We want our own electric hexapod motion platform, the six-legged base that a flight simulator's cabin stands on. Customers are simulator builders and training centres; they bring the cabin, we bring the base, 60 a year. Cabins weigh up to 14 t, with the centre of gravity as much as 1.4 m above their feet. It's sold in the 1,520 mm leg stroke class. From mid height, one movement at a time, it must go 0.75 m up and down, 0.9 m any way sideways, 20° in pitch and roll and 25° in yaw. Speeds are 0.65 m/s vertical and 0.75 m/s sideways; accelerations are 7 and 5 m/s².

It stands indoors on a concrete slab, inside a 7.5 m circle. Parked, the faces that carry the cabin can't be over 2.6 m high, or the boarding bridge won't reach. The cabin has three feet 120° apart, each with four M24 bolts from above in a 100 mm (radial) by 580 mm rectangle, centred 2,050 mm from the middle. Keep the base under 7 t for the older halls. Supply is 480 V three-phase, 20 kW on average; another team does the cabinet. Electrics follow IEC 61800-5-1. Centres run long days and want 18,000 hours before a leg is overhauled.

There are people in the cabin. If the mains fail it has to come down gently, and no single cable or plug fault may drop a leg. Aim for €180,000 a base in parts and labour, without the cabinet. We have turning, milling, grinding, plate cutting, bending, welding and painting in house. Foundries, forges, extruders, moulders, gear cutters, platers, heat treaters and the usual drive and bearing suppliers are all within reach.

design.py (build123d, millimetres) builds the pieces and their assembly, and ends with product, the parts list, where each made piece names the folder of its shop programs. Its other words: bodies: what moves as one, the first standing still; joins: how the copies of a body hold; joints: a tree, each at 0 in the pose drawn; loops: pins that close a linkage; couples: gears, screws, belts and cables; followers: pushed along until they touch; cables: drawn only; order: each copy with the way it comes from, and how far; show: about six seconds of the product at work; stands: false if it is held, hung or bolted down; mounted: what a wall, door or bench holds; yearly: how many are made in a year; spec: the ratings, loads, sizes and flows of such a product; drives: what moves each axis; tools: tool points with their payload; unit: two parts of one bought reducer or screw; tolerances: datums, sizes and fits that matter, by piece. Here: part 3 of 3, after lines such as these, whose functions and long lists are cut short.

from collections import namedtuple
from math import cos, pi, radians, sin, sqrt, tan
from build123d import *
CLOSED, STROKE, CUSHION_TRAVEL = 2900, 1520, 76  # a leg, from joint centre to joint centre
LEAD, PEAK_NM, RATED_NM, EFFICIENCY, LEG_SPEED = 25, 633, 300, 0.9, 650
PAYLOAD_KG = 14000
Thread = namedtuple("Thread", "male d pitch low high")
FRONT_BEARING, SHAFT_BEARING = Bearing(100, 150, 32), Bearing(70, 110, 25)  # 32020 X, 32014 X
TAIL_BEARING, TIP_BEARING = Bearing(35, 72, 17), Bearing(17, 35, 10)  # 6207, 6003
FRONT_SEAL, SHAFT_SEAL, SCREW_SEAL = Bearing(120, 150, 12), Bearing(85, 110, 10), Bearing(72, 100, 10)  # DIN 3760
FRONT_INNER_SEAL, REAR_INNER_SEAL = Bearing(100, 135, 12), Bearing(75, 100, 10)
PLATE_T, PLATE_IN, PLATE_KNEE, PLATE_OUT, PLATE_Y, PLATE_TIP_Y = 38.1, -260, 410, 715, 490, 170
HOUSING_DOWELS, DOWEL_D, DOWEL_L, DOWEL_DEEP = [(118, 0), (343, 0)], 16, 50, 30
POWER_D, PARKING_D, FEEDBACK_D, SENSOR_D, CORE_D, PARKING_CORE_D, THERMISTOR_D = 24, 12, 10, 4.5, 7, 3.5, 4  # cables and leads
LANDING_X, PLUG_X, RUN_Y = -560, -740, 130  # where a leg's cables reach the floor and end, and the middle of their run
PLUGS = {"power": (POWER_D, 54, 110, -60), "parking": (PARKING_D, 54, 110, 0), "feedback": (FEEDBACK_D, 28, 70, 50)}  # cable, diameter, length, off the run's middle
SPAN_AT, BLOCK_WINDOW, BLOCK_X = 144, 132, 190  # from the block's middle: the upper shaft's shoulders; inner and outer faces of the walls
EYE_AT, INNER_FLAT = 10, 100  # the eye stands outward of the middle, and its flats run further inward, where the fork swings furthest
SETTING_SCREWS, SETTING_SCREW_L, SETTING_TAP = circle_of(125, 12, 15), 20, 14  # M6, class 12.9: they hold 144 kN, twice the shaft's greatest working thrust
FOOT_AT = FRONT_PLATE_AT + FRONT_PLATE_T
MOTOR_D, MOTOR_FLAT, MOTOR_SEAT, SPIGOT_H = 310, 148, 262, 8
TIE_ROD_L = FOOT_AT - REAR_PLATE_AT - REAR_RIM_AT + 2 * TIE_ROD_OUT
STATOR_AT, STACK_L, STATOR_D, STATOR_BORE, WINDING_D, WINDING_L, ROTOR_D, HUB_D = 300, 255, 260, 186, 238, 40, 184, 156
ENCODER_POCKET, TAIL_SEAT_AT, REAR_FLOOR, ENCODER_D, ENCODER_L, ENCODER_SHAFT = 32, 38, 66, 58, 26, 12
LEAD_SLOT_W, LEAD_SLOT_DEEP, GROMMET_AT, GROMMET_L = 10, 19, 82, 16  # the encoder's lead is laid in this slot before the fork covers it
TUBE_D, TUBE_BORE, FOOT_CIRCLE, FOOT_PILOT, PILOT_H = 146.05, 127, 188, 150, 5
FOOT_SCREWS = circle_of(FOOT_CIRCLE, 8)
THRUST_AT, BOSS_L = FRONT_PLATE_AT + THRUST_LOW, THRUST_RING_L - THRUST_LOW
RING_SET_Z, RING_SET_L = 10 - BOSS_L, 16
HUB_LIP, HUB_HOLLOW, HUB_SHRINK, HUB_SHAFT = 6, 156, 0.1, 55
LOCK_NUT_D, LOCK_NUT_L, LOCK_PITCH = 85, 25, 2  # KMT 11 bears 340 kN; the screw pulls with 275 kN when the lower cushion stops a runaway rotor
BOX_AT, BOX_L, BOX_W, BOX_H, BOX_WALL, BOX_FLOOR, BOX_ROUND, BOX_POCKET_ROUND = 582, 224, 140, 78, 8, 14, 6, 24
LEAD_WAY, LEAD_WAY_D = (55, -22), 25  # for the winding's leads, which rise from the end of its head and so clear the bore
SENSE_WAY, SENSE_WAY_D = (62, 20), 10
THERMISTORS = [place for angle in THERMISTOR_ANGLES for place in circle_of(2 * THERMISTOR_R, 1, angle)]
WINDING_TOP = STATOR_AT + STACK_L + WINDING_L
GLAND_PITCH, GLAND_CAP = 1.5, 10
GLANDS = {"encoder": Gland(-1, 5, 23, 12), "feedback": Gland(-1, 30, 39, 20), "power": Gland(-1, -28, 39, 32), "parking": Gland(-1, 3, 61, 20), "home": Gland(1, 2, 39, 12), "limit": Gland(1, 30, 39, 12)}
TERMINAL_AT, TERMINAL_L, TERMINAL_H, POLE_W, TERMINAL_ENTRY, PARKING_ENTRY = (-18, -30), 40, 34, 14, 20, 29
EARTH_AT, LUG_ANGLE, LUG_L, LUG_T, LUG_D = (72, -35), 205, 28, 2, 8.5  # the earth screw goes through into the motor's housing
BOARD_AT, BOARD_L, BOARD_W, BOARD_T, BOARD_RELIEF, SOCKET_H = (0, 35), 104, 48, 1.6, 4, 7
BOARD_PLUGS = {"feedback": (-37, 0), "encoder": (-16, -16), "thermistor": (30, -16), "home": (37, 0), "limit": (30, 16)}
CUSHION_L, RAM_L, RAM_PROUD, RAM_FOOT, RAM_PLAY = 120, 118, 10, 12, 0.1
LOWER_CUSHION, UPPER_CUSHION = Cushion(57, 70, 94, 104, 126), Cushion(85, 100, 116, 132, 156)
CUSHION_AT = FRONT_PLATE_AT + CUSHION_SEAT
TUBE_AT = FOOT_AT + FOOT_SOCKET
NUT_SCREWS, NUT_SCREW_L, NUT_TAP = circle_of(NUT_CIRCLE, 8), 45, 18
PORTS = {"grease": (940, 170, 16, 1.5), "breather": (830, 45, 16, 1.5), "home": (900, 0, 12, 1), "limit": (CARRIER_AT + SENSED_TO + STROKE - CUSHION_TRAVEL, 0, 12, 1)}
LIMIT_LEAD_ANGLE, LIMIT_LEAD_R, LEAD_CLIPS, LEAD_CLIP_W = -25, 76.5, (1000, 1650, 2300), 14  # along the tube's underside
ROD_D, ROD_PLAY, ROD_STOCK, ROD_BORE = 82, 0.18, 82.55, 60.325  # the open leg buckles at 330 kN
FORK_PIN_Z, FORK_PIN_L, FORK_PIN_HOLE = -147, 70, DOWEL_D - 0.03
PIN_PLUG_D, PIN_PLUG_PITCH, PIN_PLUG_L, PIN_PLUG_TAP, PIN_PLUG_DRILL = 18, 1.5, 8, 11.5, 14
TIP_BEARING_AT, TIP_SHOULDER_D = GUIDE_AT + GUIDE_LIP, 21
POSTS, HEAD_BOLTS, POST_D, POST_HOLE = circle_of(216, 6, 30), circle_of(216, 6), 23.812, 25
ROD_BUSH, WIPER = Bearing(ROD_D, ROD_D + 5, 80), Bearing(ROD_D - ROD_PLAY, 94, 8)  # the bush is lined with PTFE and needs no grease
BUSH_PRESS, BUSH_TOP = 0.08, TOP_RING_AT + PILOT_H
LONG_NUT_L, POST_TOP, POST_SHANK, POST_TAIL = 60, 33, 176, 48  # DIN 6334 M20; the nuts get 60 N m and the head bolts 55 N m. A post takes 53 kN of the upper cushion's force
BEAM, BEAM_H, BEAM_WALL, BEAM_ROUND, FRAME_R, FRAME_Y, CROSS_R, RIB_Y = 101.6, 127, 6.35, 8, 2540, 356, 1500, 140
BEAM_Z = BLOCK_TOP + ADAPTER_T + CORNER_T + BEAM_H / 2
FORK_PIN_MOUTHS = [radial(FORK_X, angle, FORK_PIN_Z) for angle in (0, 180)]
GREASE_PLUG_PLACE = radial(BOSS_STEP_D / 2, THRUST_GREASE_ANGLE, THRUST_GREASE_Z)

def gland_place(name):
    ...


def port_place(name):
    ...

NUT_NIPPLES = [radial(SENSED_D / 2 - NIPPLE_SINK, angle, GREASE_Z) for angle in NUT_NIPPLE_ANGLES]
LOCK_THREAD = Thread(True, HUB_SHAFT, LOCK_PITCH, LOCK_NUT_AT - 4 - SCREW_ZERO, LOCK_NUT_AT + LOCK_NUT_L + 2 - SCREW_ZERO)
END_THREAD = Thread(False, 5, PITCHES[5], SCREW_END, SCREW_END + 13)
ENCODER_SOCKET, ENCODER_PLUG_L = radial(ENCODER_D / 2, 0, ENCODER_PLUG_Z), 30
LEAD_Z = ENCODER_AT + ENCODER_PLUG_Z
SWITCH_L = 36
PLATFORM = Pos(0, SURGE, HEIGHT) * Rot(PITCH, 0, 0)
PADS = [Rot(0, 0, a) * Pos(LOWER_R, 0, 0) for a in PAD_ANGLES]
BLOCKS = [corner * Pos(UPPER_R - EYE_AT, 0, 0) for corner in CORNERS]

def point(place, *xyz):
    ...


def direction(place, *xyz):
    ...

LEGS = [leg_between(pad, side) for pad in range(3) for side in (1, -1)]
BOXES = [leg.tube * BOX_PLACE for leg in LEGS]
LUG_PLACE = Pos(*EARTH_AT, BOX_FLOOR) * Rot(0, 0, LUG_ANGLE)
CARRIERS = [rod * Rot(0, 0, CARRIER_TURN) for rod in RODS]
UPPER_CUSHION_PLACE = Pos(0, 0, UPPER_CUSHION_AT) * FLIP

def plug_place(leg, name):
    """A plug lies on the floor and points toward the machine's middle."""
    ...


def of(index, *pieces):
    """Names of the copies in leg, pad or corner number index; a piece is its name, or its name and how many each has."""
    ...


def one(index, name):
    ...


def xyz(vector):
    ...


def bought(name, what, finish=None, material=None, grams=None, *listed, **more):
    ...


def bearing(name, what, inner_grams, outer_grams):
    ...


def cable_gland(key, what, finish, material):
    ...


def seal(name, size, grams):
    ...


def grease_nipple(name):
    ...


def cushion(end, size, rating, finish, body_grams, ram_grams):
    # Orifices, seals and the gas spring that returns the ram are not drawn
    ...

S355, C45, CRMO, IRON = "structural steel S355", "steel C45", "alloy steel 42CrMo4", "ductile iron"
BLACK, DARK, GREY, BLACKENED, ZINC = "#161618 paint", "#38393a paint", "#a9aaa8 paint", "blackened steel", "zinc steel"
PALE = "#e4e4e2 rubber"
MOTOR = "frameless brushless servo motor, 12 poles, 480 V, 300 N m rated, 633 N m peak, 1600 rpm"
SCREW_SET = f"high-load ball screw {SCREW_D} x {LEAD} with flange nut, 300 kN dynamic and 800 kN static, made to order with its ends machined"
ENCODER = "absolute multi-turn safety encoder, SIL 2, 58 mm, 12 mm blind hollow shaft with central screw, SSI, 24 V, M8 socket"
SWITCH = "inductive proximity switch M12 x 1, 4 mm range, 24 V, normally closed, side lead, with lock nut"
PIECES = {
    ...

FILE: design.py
    **bought("Feedback plug", "keyed round signal plug, size M23, 12 poles", "nickel", "zinc", 120),
    **bearing("Front bearing", "tapered roller bearing 32020 X, 100 x 150 x 32", 1100, 800), **bearing("Rear bearing", "tapered roller bearing 32014, 70 x 110 x 25", 500, 340),
    **bearing("Upper bearing", "tapered roller bearing 32014, 70 x 110 x 25", 500, 340), **bearing("Pin bearing", "tapered roller bearing 33109, 45 x 80 x 26", 340, 200),
    **bearing("Thrust bearing", "matched pair of tapered roller bearings 31312 DF, 60 x 130, 67 over the cups and 62 over the cones", 2300, 1750), **bearing("Tail bearing", "deep groove ball bearing 6207-2RS, 35 x 72 x 17", 120, 170),
    **bearing("Tip bearing", "deep groove ball bearing 6003-2RS, 17 x 35 x 10", 17, 23),
    **seal("Front seal", FRONT_SEAL, 140), **seal("Rear seal", SHAFT_SEAL, 70), **seal("Front inner seal", FRONT_INNER_SEAL, 130), **seal("Rear inner seal", REAR_INNER_SEAL, 60),
    **seal("Upper seal", SHAFT_SEAL, 70), **seal("Screw seal", SCREW_SEAL, 65), **seal("Hub seal", SCREW_SEAL, 65),
    **bought("Wiper", f"rod wiper seal {ROD_D} x {WIPER.outside} x {WIPER.width}, metal cased", "black rubber", "TPU", 45),
    **bought("Pin shield", "metal sealing ring for the cone of a 33109, Nilos type AV", ZINC, "steel DC01", 20),
    **{k: v for part in ("Housing", "Pin", "Thrust", "Carrier", "Cap", "Setting cap") for k, v in grease_nipple(f"{part} nipple").items()},
    **bought("Cap circlip", "spiral retaining ring, heavy circlip 110 x 2.8", BLACKENED, "spring steel", flexible=True), **bought("Tail circlip", "circlip DIN 472 72 x 2.5", BLACKENED, "spring steel", flexible=True),
    **bought("Tip circlip", "circlip DIN 471 17 x 1", BLACKENED, "spring steel", flexible=True), **bought("Guide circlip", "circlip DIN 472 35 x 1.5", BLACKENED, "spring steel", flexible=True),
    **bought("Tail wave washer", "wave washer for a 72 mm bearing, 5 free and 3 fitted, 200 N", BLACKENED, "spring steel", 4),
    **bought("Bearing shim", "shim ring DIN 988 90 x 110 x 1", "steel", "spring steel"), **bought("Fork pin", f"ISO2338 {DOWEL_D}x{FORK_PIN_L}", BLACKENED),
    **bought("Fork plug with thread lock", f"hexagon socket screw plug DIN 906 M{PIN_PLUG_D} x {PIN_PLUG_PITCH}", BLACKENED, "mild steel S235", None, Thread(True, PIN_PLUG_D, PIN_PLUG_PITCH, -PIN_PLUG_L, 0)),
    **bought("Nut set screw", "ISO4026 M10x16"), **bought("Ring set screw", f"ISO4026 M6x{RING_SET_L}"), **bought("Pin screw with thread lock", "ISO10642 M12x35"),
    **bought("Nut cover screw with thread lock", "ISO4762 M4x8", BLACKENED), **bought("Grease way plug with thread lock", "ISO4026 M8x8"), **bought("Boss plug with thread lock", "ISO4026 M12x12"),
    **bought("Fork screw", "ISO4762 M12x45", ZINC), **bought("Foot screw", "ISO4762 M12x45", BLACKENED),
    **bought("Tie rod", f"ROD M12x{TIE_ROD_L}", BLACKENED), **bought("Tie nut", "ISO4032 M12", BLACKENED),  # class 8.8, 45 N m
    **bought("Encoder case", ENCODER, "aluminium", "aluminium 6061-T6", 220, threads=[{"male": False, "d": 8, "pitch": 1, "from": xyz(ENCODER_SOCKET.position), "to": xyz(point(ENCODER_SOCKET, 0, 0, -8))}]),
    **bought("Encoder hub", ENCODER, "steel", "stainless steel 304", 40), **bought("Encoder screw with thread lock", "ISO4762 M4x8"), **bought("Hub screw with thread lock", "ISO4762 M5x16"),
    **bought("Encoder plug", "keyed round signal plug M8 x 1, 6 poles, moulded on its shielded lead", "black plastic", "PA6", 8, Thread(True, 8, 1, -6, 0)),
    **bought("Lead grommet", f"slit rubber cable grommet, {LEAD_SLOT_W} x {LEAD_SLOT_DEEP}, for a {SENSOR_D} mm lead", "black rubber", "rubber NBR"),
    **bought("Stator", MOTOR, "copper", "electrical steel M270-35A", 58000), **bought("Rotor", MOTOR, "steel", "electrical steel M270-35A", 14000),
    **bought("Thermistor", "PTC thermistor for motor windings, one of a triple to DIN 44082, 155 C, bead and leads with reinforced insulation for 1000 V to IEC 61800-5-1, tested at 4 kV", "black plastic", "bakelite", 1),
    **bought("Key", "parallel key DIN 6885 16 x 10 x 100", "steel", C45), **bought("Lock nut", f"precision lock nut KMT 11, M{HUB_SHAFT} x {LOCK_PITCH}", "steel", C45, None, Thread(False, HUB_SHAFT, LOCK_PITCH, 0, LOCK_NUT_L)),
    **bought("Box screw", "ISO4762 M6x25"), **bought("Terminal block", "terminal block, 4 poles, 16 mm2, 1000 V, 101 A, with a 4 mm2 tap-off clamp on each pole", "grey plastic", "PA6 V0", 180), **bought("Terminal screw", "ISO4762 M4x40"),
    **bought("Earth lug", "tinned ring lug 16 mm2, M6", "tin", "copper"), **bought("Earth screw", "ISO4762 M6x25"), **bought("Board screw", "ISO4762 M3x8"), **bought("Lid screw", "ISO4762 M5x16", BLACKENED),
    **cable_gland("power", "EMC cable gland", "nickel", "brass C360"), **cable_gland("feedback", "EMC cable gland", "nickel", "brass C360"), **cable_gland("encoder", "EMC cable gland", "nickel", "brass C360"),
    **cable_gland("parking", "EMC cable gland", "nickel", "brass C360"), **cable_gland("home", "cable gland", "black plastic", "PA6"), **cable_gland("limit", "cable gland", "black plastic", "PA6"),
    # Track, balls and returns are not drawn; the nut comes on a sleeve, from which it is run on to the screw
    **bought("Ball screw", SCREW_SET, "steel", "bearing steel 100Cr6", 38100, LOCK_THREAD, END_THREAD), **bought("Ball nut", SCREW_SET, "steel", "bearing steel 100Cr6", 7000),
    **bought("Nut screw with thread lock", f"ISO4762 M8x{NUT_SCREW_L}"),
    **cushion("Lower", LOWER_CUSHION, "28 kJ at 410 kN", BLACKENED, 6500, 3000), **cushion("Upper", UPPER_CUSHION, "22 kJ at 320 kN", ZINC, 8100, 2800),
    **bought("Rod bush", f"wrapped plain bush {ROD_BUSH.bore} x {ROD_BUSH.outside} x {ROD_BUSH.width}, bronze lined with PTFE, runs dry", "bronze", "phosphor bronze", 440),
    **bought("Wear band", "guide tape 25 x 1.55, bronze-filled PTFE, cut to a split band", "#6b5a3c plastic", "PTFE", 45, flexible=True),
    **bought("Grease port plug", "hexagon screw plug M16 x 1.5", ZINC, "mild steel S235", None, Thread(True, 16, 1.5, -8, 0)),
    **bought("Breather", "breather filter M16 x 1.5", BLACKENED, "brass C360", None, Thread(True, 16, 1.5, -8, 0)),
    **bought("Home switch", SWITCH, "black plastic", "brass C360", 30, Thread(True, 12, 1, -8.5, 0)), **bought("Limit switch", SWITCH, "black plastic", "brass C360", 30, Thread(True, 12, 1, -8.5, 0)),
    **bought("Lead clip", f"adhesive cable clip for a {SENSOR_D} mm lead", "black plastic", "PA6"),
    **bought("Head bolt", "ISO4017 M12x80", ZINC), **bought("Long nut", "coupling nut DIN 6334 M20", BLACKENED, "bolt steel 23MnB4", None, Thread(False, 20, 2.5, 0, LONG_NUT_L)),
    **bought("Setting screw with thread lock", f"ISO4762 M6x{SETTING_SCREW_L}", BLACKENED),
    **bought("Cover screw", "ISO10642 M10x25", BLACKENED), **bought("Block screw", "ISO4762 M16x90", ZINC), **bought("Adapter bolt", "ISO4017 M20x80", BLACKENED),
}

PIN_SET = (("Pin bearing inner", 2), "Pin spacer", ("Pin shield", 2), "Cross pin", "Pin nipple", "Pin cap", "Pin screw with thread lock")
CUPS = ("Pin bearing outer", 2)
FRAME = ("Corner plate", "Side beam", "End beam", "Cross beam", ("Rib beam", 2))
UPPER = len(LEGS)  # the upper joints' pins and bearings are counted on from the lower ones


def bodies(i):
    return {
        f"lower shaft {i + 1}": of(i, "Lower shaft", "Front bearing inner", "Rear bearing inner", "Shaft nut", "Nut set screw", "Nut cover", ("Nut cover screw with thread lock", 6), CUPS),
        f"cylinder {i + 1}": of(i, "Outer tube", *PIN_SET, "Lower fork", ("Fork screw", 8), "Rear plate", "Tail wave washer", "Tail bearing outer", "Tail circlip", "Encoder case", ("Encoder screw with thread lock", 2), "Encoder plug",
                                "Lead grommet", "Motor housing", "Stator ring", "Stator", ("Thermistor", 3), "Front plate", "Thrust bearing outer", "Thrust ring", "Ring set screw", "Screw seal", "Hub seal", "Thrust nipple",
                                "Grease way plug with thread lock", "Boss plug with thread lock", ("Tie rod", 8), ("Tie nut", 16), "Base gasket", "Terminal box", ("Box screw", 4), "Terminal block", ("Terminal screw", 2), "Earth lug", "Earth screw",
                                "Feedback board", ("Board screw", 4), *[f"{name.capitalize()} gland" for name in GLANDS], "Box gasket", "Box lid", ("Lid screw", 4), "Lower cushion body", "Tube foot", ("Foot screw", 8),
                                "Grease port plug", "Breather", "Home switch", "Limit switch", ("Lead clip", 3), "Tube head", "Head collar", ("Head bolt", 6), "Upper cushion body", "Rod bush", "Top ring", "Wiper",
                                ("Head post", 6), ("Long nut", 6)),
        f"screw {i + 1}": of(i, "Ball screw", "Rotor hub", "Rotor", "Key", "Lock nut", "Thrust bearing inner", "Tail bearing inner", "Encoder hub", "Hub screw with thread lock", "Tip bearing inner", "Tip circlip"),
        f"tip guide {i + 1}": of(i, "Tip guide", "Tip bearing outer", "Guide circlip"),
        f"lower ram {i + 1}": of(i, "Lower cushion ram"), f"upper ram {i + 1}": of(i, "Upper cushion ram"),
        f"rod {i + 1}": of(i, "Rod", "Ball nut", ("Nut screw with thread lock", 8), "Nut carrier", ("Carrier nipple", 2), ("Wear band", 2), "Rod plug", "Upper fork", "Fork pin", ("Fork plug with thread lock", 2))
        + of(i + UPPER, *PIN_SET),
        f"upper shaft {i + 1}": of(i, "Upper shaft", ("Upper bearing inner", 2)) + of(i + UPPER, CUPS)}


BODIES = {"floor": [one(k, "Floor plate") for k in range(3)], **{name: parts for i in range(6) for name, parts in bodies(i).items()},
          "platform": [name for k in range(3) for name in of(k, *FRAME, "Upper block", "Block cover", ("Cover screw", 2), ("Block screw", 10), ("Block dowel", 2), "Adapter plate", ("Adapter bolt", 8))]
          + [name for i in range(6) for name in of(i, ("Upper bearing outer", 2), ("Upper seal", 2), "Bearing shim", "Bearing cap", "Cap nipple", "Cap circlip",
                                                      "Setting cap", ("Setting screw with thread lock", len(SETTING_SCREWS)), "Setting cap nipple")]}


def leg_joins(i, leg):
    into = lambda holder, names, how="press": [[name, holder, how] for name in names]
    pair = lambda a, b, how="press": [one(i, a), one(i, b), how]
    return [
        *into(one(leg.pad, "Lower housing"), of(i, "Front bearing outer", "Rear bearing outer", "Front seal", "Rear seal", "Front inner seal", "Rear inner seal")),
        *into(one(i, "Lower shaft"), of(i, "Front bearing inner", "Rear bearing inner", CUPS)), *into(one(i, "Upper shaft"), of(i, ("Upper bearing inner", 2)) + of(i + UPPER, CUPS)),
        *into(one(leg.block, "Upper block"), of(i, ("Upper seal", 2))),
        pair("Tail bearing inner", "Ball screw"), pair("Rotor", "Rotor hub"), pair("Stator", "Motor housing"), pair("Screw seal", "Front plate"), pair("Hub seal", "Thrust ring"),
        pair("Lead grommet", "Rear plate"), pair("Rod bush", "Upper cushion body"), pair("Wiper", "Top ring"), pair("Fork pin", "Upper fork"), pair("Fork pin", "Rod plug"),
        *into(one(i, "Stator"), of(i, ("Thermistor", 3)), "glue"), *into(one(i, "Outer tube"), of(i, ("Lead clip", 3)), "glue"),
        # MIG welds all round: fillets on the tube, a groove with a fillet over it at the carrier, and the rod's whole wall at the plug, dressed flush and tested by ultrasound.
        # Plug and carrier are clocked to each other first. The faces that line up screw, nut and bush are finished after welding.
        pair("Outer tube", "Tube foot", "weld"), pair("Outer tube", "Tube head", "weld"), pair("Rod", "Nut carrier", "weld"), pair("Rod", "Rod plug", "weld")]


def frame_joins(k):
    sides = [one(k, "Side beam"), one((k - 1) % 3, "Side beam")]
    end, cross, plate = of(k, "End beam", "Cross beam", "Corner plate")
    ribs = of(k, ("Rib beam", 2))
    welds = [(a, b) for a in (end, cross, plate) for b in sides + ribs] + [(plate, end), (plate, cross)]
    return [[a, b, "weld"] for a, b in welds] + [[name, one(k, holder), "press"] for piece, holder in (("Housing dowel", "Floor plate"), ("Block dowel", "Adapter plate")) for name in of(k, (piece, 2))]


def hinge(name, on, moves, place, axis, **more):
    return {"name": name, "type": "hinge", "on": on, "moves": moves, "at": xyz(place.position), "axis": xyz(direction(place, *axis)), **more}


def leg_joints(i, leg):
    """Only the slide is driven; the pivots follow it and have no stops."""
    # With the six strokes in any mix, from upright: lower roll -10 to 63 degrees, lower pin -5 to 54, upper roll -14 to 83, upper pin -33 to 46.
    # No links meet within these. The pivots are listed without a range, though they can't turn all round
    n = i + 1
    out = leg.length - CLOSED
    return [hinge(f"lower roll {n}", "floor", f"lower shaft {n}", leg.lower_shaft, (0, 0, 1)),
            hinge(f"lower pin {n}", f"lower shaft {n}", f"cylinder {n}", leg.lower_fork, (0, 1, 0)),
            {**hinge(f"leg {n}", f"cylinder {n}", f"rod {n}", leg.tube * Pos(0, 0, BUSH_TOP - ROD_BUSH.width / 2), (0, 0, 1)), "type": "turn-slide", "range": {"slide": [round(-out, 1), round(STROKE - out, 1)]}},
            hinge(f"rotor {n}", f"cylinder {n}", f"screw {n}", leg.tube * Pos(0, 0, THRUST_AT), (0, 0, 1)),
            hinge(f"tip {n}", f"screw {n}", f"tip guide {n}", leg.tube * Pos(0, 0, TIP_BEARING_AT + TIP_BEARING.width / 2), (0, 0, 1)),
            *[{**hinge(f"{end} cushion {n}", f"cylinder {n}", f"{end} ram {n}", leg.tube * place * Pos(0, 0, CUSHION_L), (0, 0, 1)), "type": "slide", "range": [-CUSHION_TRAVEL, 0]}
              for end, place in (("lower", Pos(0, 0, CUSHION_AT)), ("upper", UPPER_CUSHION_PLACE))],
            hinge(f"upper pin {n}", f"rod {n}", f"upper shaft {n}", leg.upper_fork, (0, 1, 0))]


def put(names, place=None, way=(0, 0, 1), travel=100, **more):
    """A step of the order; way is in the coordinates of place."""
    names = [names] if isinstance(names, str) else names
    return {"put": names, **({"from": xyz(direction(place, *way)), "travel": travel} if place is not None else {}), **more}


UP, DOWN = (0, 0, 1), (0, 0, -1)


def group(name, steps_):
    return {"group": name, "steps": steps_}


def eye_order(i, eye):
    """Cups, spacer, cones and shields; a dummy pin keeps the loose ones in line until the fork is over them."""
    sides = lambda name, travel: [put(copy, eye, (0, side, 0), travel) for copy, side in zip(of(i, (name, 2)), (1, -1))]
    return [*sides("Pin bearing outer", 40), put(of(i, "Pin spacer"), eye, (0, 1, 0), 50), *sides("Pin bearing inner", 40), *sides("Pin shield", 20)]


def pin_order(i, fork):
    return [put(of(i, "Cross pin"), fork, (0, 1, 0), 126), put(of(i, "Pin cap"), fork, (0, -1, 0), 20), put(of(i, "Pin screw with thread lock"), fork, (0, -1, 0), 38),
            put(of(i, "Pin nipple"), fork, (0, 1, 0), 12)]


def lower_shaft_order(i, shaft):
    """The cups are pressed into the housing and the front cone on to the shaft; the nut then draws the rear cone home."""
    step = lambda way, travel, *pieces: put(of(i, *pieces), shaft, way, travel)
    return [step(DOWN, 80, "Front inner seal"), step(DOWN, 60, "Front bearing outer"), step(UP, 80, "Rear inner seal"), step(UP, 60, "Rear bearing outer"),
            group(f"lower shaft {i + 1}", [put(of(i, "Lower shaft")), step(UP, 310, "Front bearing inner"), *eye_order(i, shaft)]), put(f"@lower shaft {i + 1}", shaft, DOWN, 330),
            step(DOWN, 170, "Front seal"), step(UP, 100, "Rear bearing inner"), step(UP, 70, "Rear seal"), step(UP, 70, "Shaft nut"), step((1, 0, 0), 30, "Nut set screw"),
            step(UP, 20, "Nut cover"), step(UP, 20, ("Nut cover screw with thread lock", 6))]


def pad_order(k):
    """The pad, with its shafts in it, slides along the floor until their eyes stand in the forks; the anchors are set through the plate last."""
    pad, anchors, nipples, legs = PADS[k], of(k, ("Anchor", 8)), of(k, ("Housing nipple", 4)), [(i, leg) for i, leg in enumerate(LEGS) if leg.pad == k]
    return [group(f"pad {k + 1}", [put(of(k, "Floor plate")), put(of(k, ("Housing dowel", 2)), pad, UP, 60), put(of(k, "Lower housing"), pad, UP, 60), put(of(k, ("Housing screw", 8)), pad, DOWN, 100),
                                   put(nipples[:2], pad, (-1, 0, 0), 12), put(nipples[2:], pad, (1, 0, 0), 12), put(of(k, "Bonding screw"), pad, (0, 1, 0), 30),
                                   *[s for i, leg in legs for s in lower_shaft_order(i, leg.lower_shaft)]]),
            put(f"@pad {k + 1}", pad, (1, 0, 0), 700), *[s for i, leg in legs for s in pin_order(i, leg.lower_fork)],
            *[{"put": names, "path": [[0, 0, PLATE_T + 2], xyz(direction(pad, *way) * 700)]} for names, way in ((anchors[0:6:2], (0, 1, 0)), (anchors[1:6:2], (0, -1, 0)), (anchors[6:], (-1, 0, 0)))]]


def leg_order(i, leg):
    tube, box, n, tie_nuts = leg.tube, BOXES[i], i + 1, of(i, ("Tie nut", 16))
    step = lambda way, travel, *pieces: put(of(i, *pieces), tube, way, travel)
    into_box = lambda *pieces: put(of(i, *pieces), box, UP, 100)
    part = lambda name, way, travel, *steps_: [group(f"{name} {n}", list(steps_)), put(f"@{name} {n}", tube, way, travel)]

    def from_the_side(name, places, lift, frame=tube):
        """Half of a circle of screws comes in from each side, then goes along the tube."""
        names, half = of(i, (name, len(places))), len(places) // 2
        ways = [sum(map(Vector, places[k:k + half]), Vector()) for k in (0, half)]
        return [{"put": names[k:k + half], "path": [xyz(direction(tube, *UP) * lift), xyz(direction(frame, *way) * 200)]} for k, way in zip((0, half), ways)]

    # The stator drops into the hot housing, on to its ring. Four long guide pins in the tie rods' ways then lead it over the magnets, clear of them,
    # and the tail bearing is drawn on by its inner ring, through the encoder's pocket.
    return [group(f"leg {n}", [
        put(of(i, "Ball screw")), step(UP, 1900, "Lower cushion body", "Lower cushion ram"), step(UP, 1750, "Ball nut"),
        *part("tip guide", UP, 40, put(of(i, "Tip guide")), step(UP, 30, "Tip bearing inner", "Tip bearing outer"), step(UP, 20, "Guide circlip")), step(UP, 20, "Tip circlip"),
        *part("rod", UP, 1750, put(of(i, "Rod")), step(DOWN, 50, "Nut carrier"), step(UP, 50, "Rod plug"), put(of(i, ("Wear band", 2)), in_place="opened"),
              *[put(name, CARRIERS[i] * place, UP, 15) for name, place in zip(of(i, ("Carrier nipple", 2)), NUT_NIPPLES)]),
        *from_the_side("Nut screw with thread lock", NUT_SCREWS, -NUT_SCREW_L - 2, CARRIERS[i]),
        *part("front plate", DOWN, 720, put(of(i, "Front plate")), step(UP, 12, "Thrust nipple"), put(of(i, "Grease way plug with thread lock"), tube * GREASE_PLUG_PLACE, UP, 12),
              step(DOWN, 16, "Boss plug with thread lock"), step(DOWN, 130, "Screw seal"), step(DOWN, 110, "Thrust bearing inner", "Thrust bearing outer"),
              *part("thrust ring", DOWN, 40, put(of(i, "Thrust ring")), step(UP, 30, "Hub seal")), step((1, 0, 0), 30, "Ring set screw")),
        step((1, 0, 0), 20, "Key"),
        *part("rotor", DOWN, 500, put(of(i, "Rotor hub")), step(UP, 330, "Rotor")), step(DOWN, 330, "Lock nut"),
        *part("motor", DOWN, 540, put(of(i, "Rear plate")), step(UP, 60, "Tail wave washer"), step(UP, 60, "Tail bearing inner", "Tail bearing outer"), step(UP, 40, "Tail circlip"),
              step(UP, 20, "Motor housing"), step(UP, 450, "Stator ring"), *part("stator", UP, 450, put(of(i, "Stator")), step(UP, 20, ("Thermistor", 3)))),
        step(UP, TIE_ROD_L, ("Tie rod", 8)), put(tie_nuts[:8], tube, UP, 20), put(tie_nuts[8:], tube, DOWN, 20),
        *part("encoder", DOWN, 50, put(of(i, "Encoder case", "Encoder hub")), step((1, 0, 0), 12, "Encoder plug")),
        step(DOWN, 50, "Hub screw with thread lock", ("Encoder screw with thread lock", 2)), step(DOWN, 25, "Lead grommet"), step(DOWN, 30, "Lower fork"), step(DOWN, 60, ("Fork screw", 8)),
        *part("tube", UP, 2850, put(of(i, "Outer tube")), step(DOWN, 40, "Tube foot"), step(UP, 40, "Tube head")), *from_the_side("Foot screw", FOOT_SCREWS, 50),
        step(UP, 1150, "Head collar"), step(UP, 90, ("Head bolt", 6)),
        *part("upper cushion", UP, 1150, put(of(i, "Upper cushion body", "Upper cushion ram")), step(UP, 100, "Rod bush")),
        *part("top ring", UP, 1120, put(of(i, "Top ring")), step(UP, 30, "Wiper"), step(DOWN, 40, ("Head post", 6))), *from_the_side("Long nut", POSTS, -50),
        step(UP, 100, "Upper fork"), put(of(i, "Fork pin"), leg.upper_fork, (1, 0, 0), 90),
        *[put(name, leg.upper_fork * mouth, UP, 12) for name, mouth in zip(of(i, ("Fork plug with thread lock", 2)), FORK_PIN_MOUTHS)],
        *[put(of(i, name), tube * port_place(port), UP, 30) for name, port in zip(("Grease port plug", "Breather", "Home switch", "Limit switch"), PORTS)],
        put(of(i, ("Lead clip", 3)), tube * Rot(0, 0, LIMIT_LEAD_ANGLE), (1, 0, 0), 15),
        into_box("Base gasket"), into_box("Terminal box"), into_box(("Box screw", 4), "Terminal block", "Feedback board", "Earth lug"), into_box(("Terminal screw", 2), ("Board screw", 4), "Earth screw"),
        *[put(of(i, f"{name.capitalize()} gland"), box * gland_place(name), UP, 12) for name in GLANDS],
        into_box("Box gasket"), into_box("Box lid"), into_box(("Lid screw", 4))]),
        put(f"@leg {n}", tube, DOWN, 300), *pin_order(i + UPPER, leg.upper_fork)]


def upper_shaft_order(i, leg):
    shaft, n = leg.upper_shaft, i + 1
    ends = [put([f"{name}-{2 * i + end + 1}" for name in names], shaft, way, 80)
            for names in (["Upper seal"], ["Upper bearing inner", "Upper bearing outer"]) for end, way in enumerate((UP, DOWN))]
    inner = [put(of(i, name), shaft, DOWN, 80) for name in ("Bearing cap", "Bearing shim", "Cap circlip", "Cap nipple")]
    outer = [put(of(i, piece), shaft, UP, 40) for piece in ("Setting cap", ("Setting screw with thread lock", len(SETTING_SCREWS)), "Setting cap nipple")]
    return [group(f"upper shaft {n}", [put(of(i, "Upper shaft")), *eye_order(i + UPPER, shaft)]), put(f"@upper shaft {n}", shaft, UP, 380), *ends, *inner, *outer]


def block_order(k):
    block = BLOCKS[k]
    return [group(f"block {k + 1}", [
        put(of(k, "Adapter plate")), put(of(k, ("Block dowel", 2)), block, DOWN, 40), put(of(k, "Upper block"), block, DOWN, 50), put(of(k, ("Block screw", 10)), block, DOWN, 110),
        *[s for i, leg in enumerate(LEGS) if leg.block == k for s in upper_shaft_order(i, leg)],
        put(of(k, "Block cover"), block, (1, 0, 0), 40), put(of(k, ("Cover screw", 2)), block, (1, 0, 0), 40)]),
        put(f"@block {k + 1}", block, DOWN, 50), put(of(k, ("Adapter bolt", 8)), block, UP, 160)]


def frame_order():
    corners = [group(f"corner {k + 1}", [put(of(k, "End beam")), put(of(k, ("Rib beam", 2)), PLATFORM, UP, 120), put(of(k, "Cross beam"), PLATFORM, UP, 120)]) for k in range(3)]
    return [corners[0], put("@corner 1"), put("Side beam-1", PLATFORM, UP, 120), corners[1], put("@corner 2", PLATFORM, UP, 120), put("Side beam-2", PLATFORM, UP, 120),
            corners[2], put("@corner 3", PLATFORM, UP, 120), put("Side beam-3", PLATFORM, UP, 120), put([one(k, "Corner plate") for k in range(3)], PLATFORM, DOWN, 50)]


# On site the pads are anchored first, the legs pinned to them and then run out to the propped frame. An order moves no joint, so here
# the legs are hung from the frame and the pads come last
ORDER = [*frame_order(), *[s for k in range(3) for s in block_order(k)], *[s for i, leg in enumerate(LEGS) for s in leg_order(i, leg)], *[s for k in range(3) for s in pad_order(k)],
         put([name for i in range(6) for name in of(i, "Power plug", "Parking plug", "Feedback plug")], Pos(), UP, 60)]

def leg_cables(i, leg):
    body, tube, box, pad = f"cylinder {i + 1}", leg.tube, BOXES[i], PADS[leg.pad]
    on = lambda place, at, way, body=body: [body, xyz(point(place, *at)), xyz(direction(place, *way))]
    cable = lambda d, finish, *through: {"d": d, "finish": finish, "through": list(through)}
    ahead, back = (1, 0, 0), (-1, 0, 0)
    at_gland = lambda name, z, way: on(box * gland_place(name), (0, 0, z), way)
    socket = lambda name: (BOARD_AT[0] + BOARD_PLUGS[name][0], BOARD_AT[1] + BOARD_PLUGS[name][1], BOX_FLOOR + BOARD_T + SOCKET_H)
    pole = lambda k, end, entry=TERMINAL_ENTRY: (TERMINAL_AT[0] + end * TERMINAL_L / 2, TERMINAL_AT[1] + (k - 1.5) * POLE_W, BOX_FLOOR + entry)
    over = lambda at, z: (at[0], at[1], z)
    from_switch = lambda name: on(tube * Pos(0, 0, TUBE_AT) * port_place(name), (6, 0, SWITCH_L - 8), ahead)
    to_board = lambda name: [at_gland(name, GLANDS[name].d + GLAND_CAP + 8, DOWN), at_gland(name, -BOX_WALL - 2, DOWN), on(box, socket(name), (-GLANDS[name].end, 0, -1))]
    over_foot = lambda name: [on(tube, (TUBE_D / 2 + SWITCH_L - 8, -GLANDS[name].y, FOOT_AT + 80), DOWN), on(tube, (MOTOR_D / 2 - 8, -GLANDS[name].y, FOOT_AT + 36), ahead)]

    def to_floor(name):
        d, _, _, off = PLUGS[name]
        return [at_gland(name, GLANDS[name].d + GLAND_CAP, UP), on(pad, (LANDING_X, leg.side * RUN_Y + off, d / 2 + 0.5), back, "floor"), on(plug_place(leg, name), (0, 0, 0), UP, "floor")]

    lead_x, lead_y = LEAD_WAY
    leads = [(lead_x - 1, lead_y - 7), (lead_x - 3, lead_y), (lead_x - 1, lead_y + 7)]
    winding = lambda y: (WINDING_TOP - BOX_AT, y, WINDING_D / 2 - 10 - MOTOR_FLAT)
    beads = [over(place, WINDING_TOP) for place in THERMISTORS]
    colours = ("#b7c400 rubber", "brown rubber", "black rubber", "grey rubber")

    def cores(name, d, entry):
        """The four cores of a cable, from the end of its sheath to their clamps."""
        sheath_end, offs = Vector(BOX_WALL - BOX_L / 2, GLANDS[name].y, GLANDS[name].z), ((0, -d, 0), (0, 0, 1 - d), (0, 0, d - 1), (0, d, 0))
        return [cable(d, colour, on(box, sheath_end + off, ahead), on(box, pole(k, -1, entry), ahead)) for k, (colour, off) in enumerate(zip(colours, offs))]

    return [
        cable(POWER_D, PALE, at_gland("power", -BOX_WALL, UP), *to_floor("power")),
        cable(PARKING_D, PALE, at_gland("parking", -BOX_WALL, UP), *to_floor("parking")),
        cable(FEEDBACK_D, PALE, on(box, socket("feedback"), (-1, 0, 0.3)), at_gland("feedback", -BOX_WALL - 2, UP), *to_floor("feedback")),
        *cores("power", CORE_D, TERMINAL_ENTRY), *cores("parking", PARKING_CORE_D, PARKING_ENTRY),
        *[cable(CORE_D, colours[k + 1], on(box, winding(lead[1]), ahead), on(box, over(lead, -12), UP), on(box, over(lead, BOX_FLOOR - 10), UP), on(box, pole(k + 1, 1), back)) for k, lead in enumerate(leads)],
        cable(CORE_D, colours[0], on(box, pole(0, 1), ahead), on(box * LUG_PLACE, (LUG_L, 0, LUG_D / 2 + 0.5), back)),
        cable(THERMISTOR_D, "white rubber", on(tube, beads[0], UP), on(box, over(SENSE_WAY, -20), UP), on(box, over(SENSE_WAY, socket("thermistor")[2] + 4), UP), on(box, socket("thermistor"), DOWN)),
        *[cable(THERMISTOR_D, "white rubber", on(tube, a, UP), on(tube, b, DOWN)) for a, b in zip(beads, beads[1:])],
        cable(SENSOR_D, "black rubber", on(tube, (ENCODER_D / 2 + ENCODER_PLUG_L, 0, LEAD_Z), ahead), on(tube, (MOTOR_D / 2 - 15, 0, LEAD_Z), ahead),
              on(tube, (MOTOR_FLAT + GLANDS["encoder"].z, -GLANDS["encoder"].y, LEAD_Z + 35), UP), *to_board("encoder")),
        cable(SENSOR_D, "black rubber", from_switch("home"), *over_foot("home"), *to_board("home")),
        cable(SENSOR_D, "black rubber", from_switch("limit"), *[on(tube * Rot(0, 0, LIMIT_LEAD_ANGLE), (LIMIT_LEAD_R, 0, z + end * LEAD_CLIP_W), DOWN) for z in LEAD_CLIPS[::-1] for end in (1, -1)],
              *over_foot("limit"), *to_board("limit"))]


def strokes(surge=0, sway=0, heave=0, roll=0, pitch=0, yaw=0):
    """How far each rod runs out to put the frame in a pose about mid stroke."""
    pose = Pos(sway, -surge, 3050 + heave) * Rot(pitch, roll, yaw) * PLATFORM.inverse()
    return {f"leg {i + 1}.slide": round((point(pose * leg.upper_fork, 0, 0, 0) - leg.tube.position).length - leg.length) for i, leg in enumerate(LEGS)}


def thrust(torque):
    return round(torque * 2 * pi * EFFICIENCY / (LEAD / 1000), -2)


product = {
    "name": "Electric hexapod motion platform, 14 t",
    "yearly": 60,
    "pieces": PIECES,
    "bodies": BODIES,
    "joins": [j for i, leg in enumerate(LEGS) for j in leg_joins(i, leg)] + [j for k in range(3) for j in frame_joins(k)],
    "joints": [j for i, leg in enumerate(LEGS) for j in leg_joints(i, leg)] + [hinge("upper roll 1", "upper shaft 1", "platform", LEGS[0].upper_shaft, UP)],
    "loops": [{"between": [f"upper shaft {i + 1}", "platform"], "at": xyz(point(leg.upper_shaft, 0, 0, end * (SPAN_AT + SHAFT_BEARING.width / 2) - EYE_AT)), "axis": xyz(direction(leg.upper_shaft, *UP))}
              for i, leg in enumerate(LEGS) if i for end in (1, -1)],  # one at each of the shaft's two bearings
    # The rod's spin in the tube, 31 degrees each way at most, adds to the screw's turn about 2 mm of stroke, which the controller allows for; left out here
    "couples": [{"follows": f"rotor {i + 1}", "drive": f"leg {i + 1}.slide", "ratio": -360 / LEAD, "between": of(i, "Ball screw", "Ball nut"), "unit": True} for i in range(6)],
    "followers": [{"joint": f"{end.lower()} cushion {i + 1}", "between": of(i, f"{end} cushion ram", part), "toward": 1} for i in range(6) for end, part in (("Lower", "Ball nut"), ("Upper", "Nut carrier"))],
    "drives": [{"joint": f"leg {i + 1}.slide", "by": of(i, "Stator", "Rotor"), "rated": thrust(RATED_NM), "peak": thrust(PEAK_NM), "speed": LEG_SPEED, "brake": False} for i in range(6)],
    "tools": [{"on": "Corner plate-1", "at": xyz(point(PLATFORM, 0, 0, BEAM_Z + BEAM_H / 2)), "payload_kg": PAYLOAD_KG}],
    # Supply, from the control cabinet, which stands apart and is left out (480 V three-phase, 20 kVA mean, 70 kVA peak):
    #   680 V link -> one fused drive a leg, 69 A rated and 146 A for 2 s, which plug, cable and terminals bear -> power plug, 4 x 16 mm2 shielded -> terminal block -> windings
    #   a 3 F capacitor store on the link gives what the mains can't (full heave takes 140 kW for 2 s) and takes it back; a chopper and braking resistor burn the rest
    #   earth core -> terminal block -> earth lug, on a screw of its own into the motor's housing; the shields end in the glands; each pad has a bonding screw
    #   24 V, 0.3 A a leg -> feedback plug -> feedback board (fuse, reverse diode, suppressor) -> encoder, home switch and limit switch
    #   back through the same plug: encoder (SSI) and the three thermistors (analogue input) to the drive, both switches to the safety controller (24 V inputs)
    #   windings -> tap-off clamps -> parking cable, 4 x 4 mm2 shielded, and a plug of its own -> a normally closed contactor a leg -> resistors, or the 48 V battery's fail-safe drive
    # Stop circuit, two channels in the cabinet: a stop button, or either switch met at speed, halts all six legs under power. They are then drawn in, the longest first,
    # so that the frame comes level as it sinks, and torque is cut only when all six home switches answer.
    # If the mains, a drive or a power cable fail, the main drives drop out and the fail-safe drive parks the frame in the same way, at 45 mm/s and 60 A at most.
    # A leg that neither drive can move sinks on its resistors at 100 mm/s at most, and the other five keep to its length.
    # So no single open cable or plug lets a leg fall while the mains hold. When they fail, a leg with an open parking cable still falls,
    # until it has resistors of its own; both circuits are tested before the frame lifts.
    # There is no brake and no fan. No cable climbs to the frame: each has a slack loop across the lower joint.
    "cables": [c for i, leg in enumerate(LEGS) for c in leg_cables(i, leg)],
    "order": ORDER,
    "show": [{"move": strokes(heave=800), "seconds": 2}, {"move": strokes(pitch=-22), "seconds": 1.5}, {"move": strokes(roll=22), "seconds": 1.5},
             {"move": strokes(yaw=30), "seconds": 1.5}, {"move": strokes(surge=900, sway=400), "seconds": 1.5}, {"move": strokes(heave=-800), "seconds": 1.5}],
    "tolerances": {"together": [["Floor plate", "Lower housing"], ["Adapter plate", "Upper block"], ["Upper fork", "Rod plug"]]},  # the pins' holes get their last cut through both pieces
    "stands": False,
    "mounted": [name for k in range(3) for name in of(k, "Floor plate", ("Anchor", 8))],
    "spec": {"grams": 6_060_000, "volts": 480, "watts": 20_000},
}
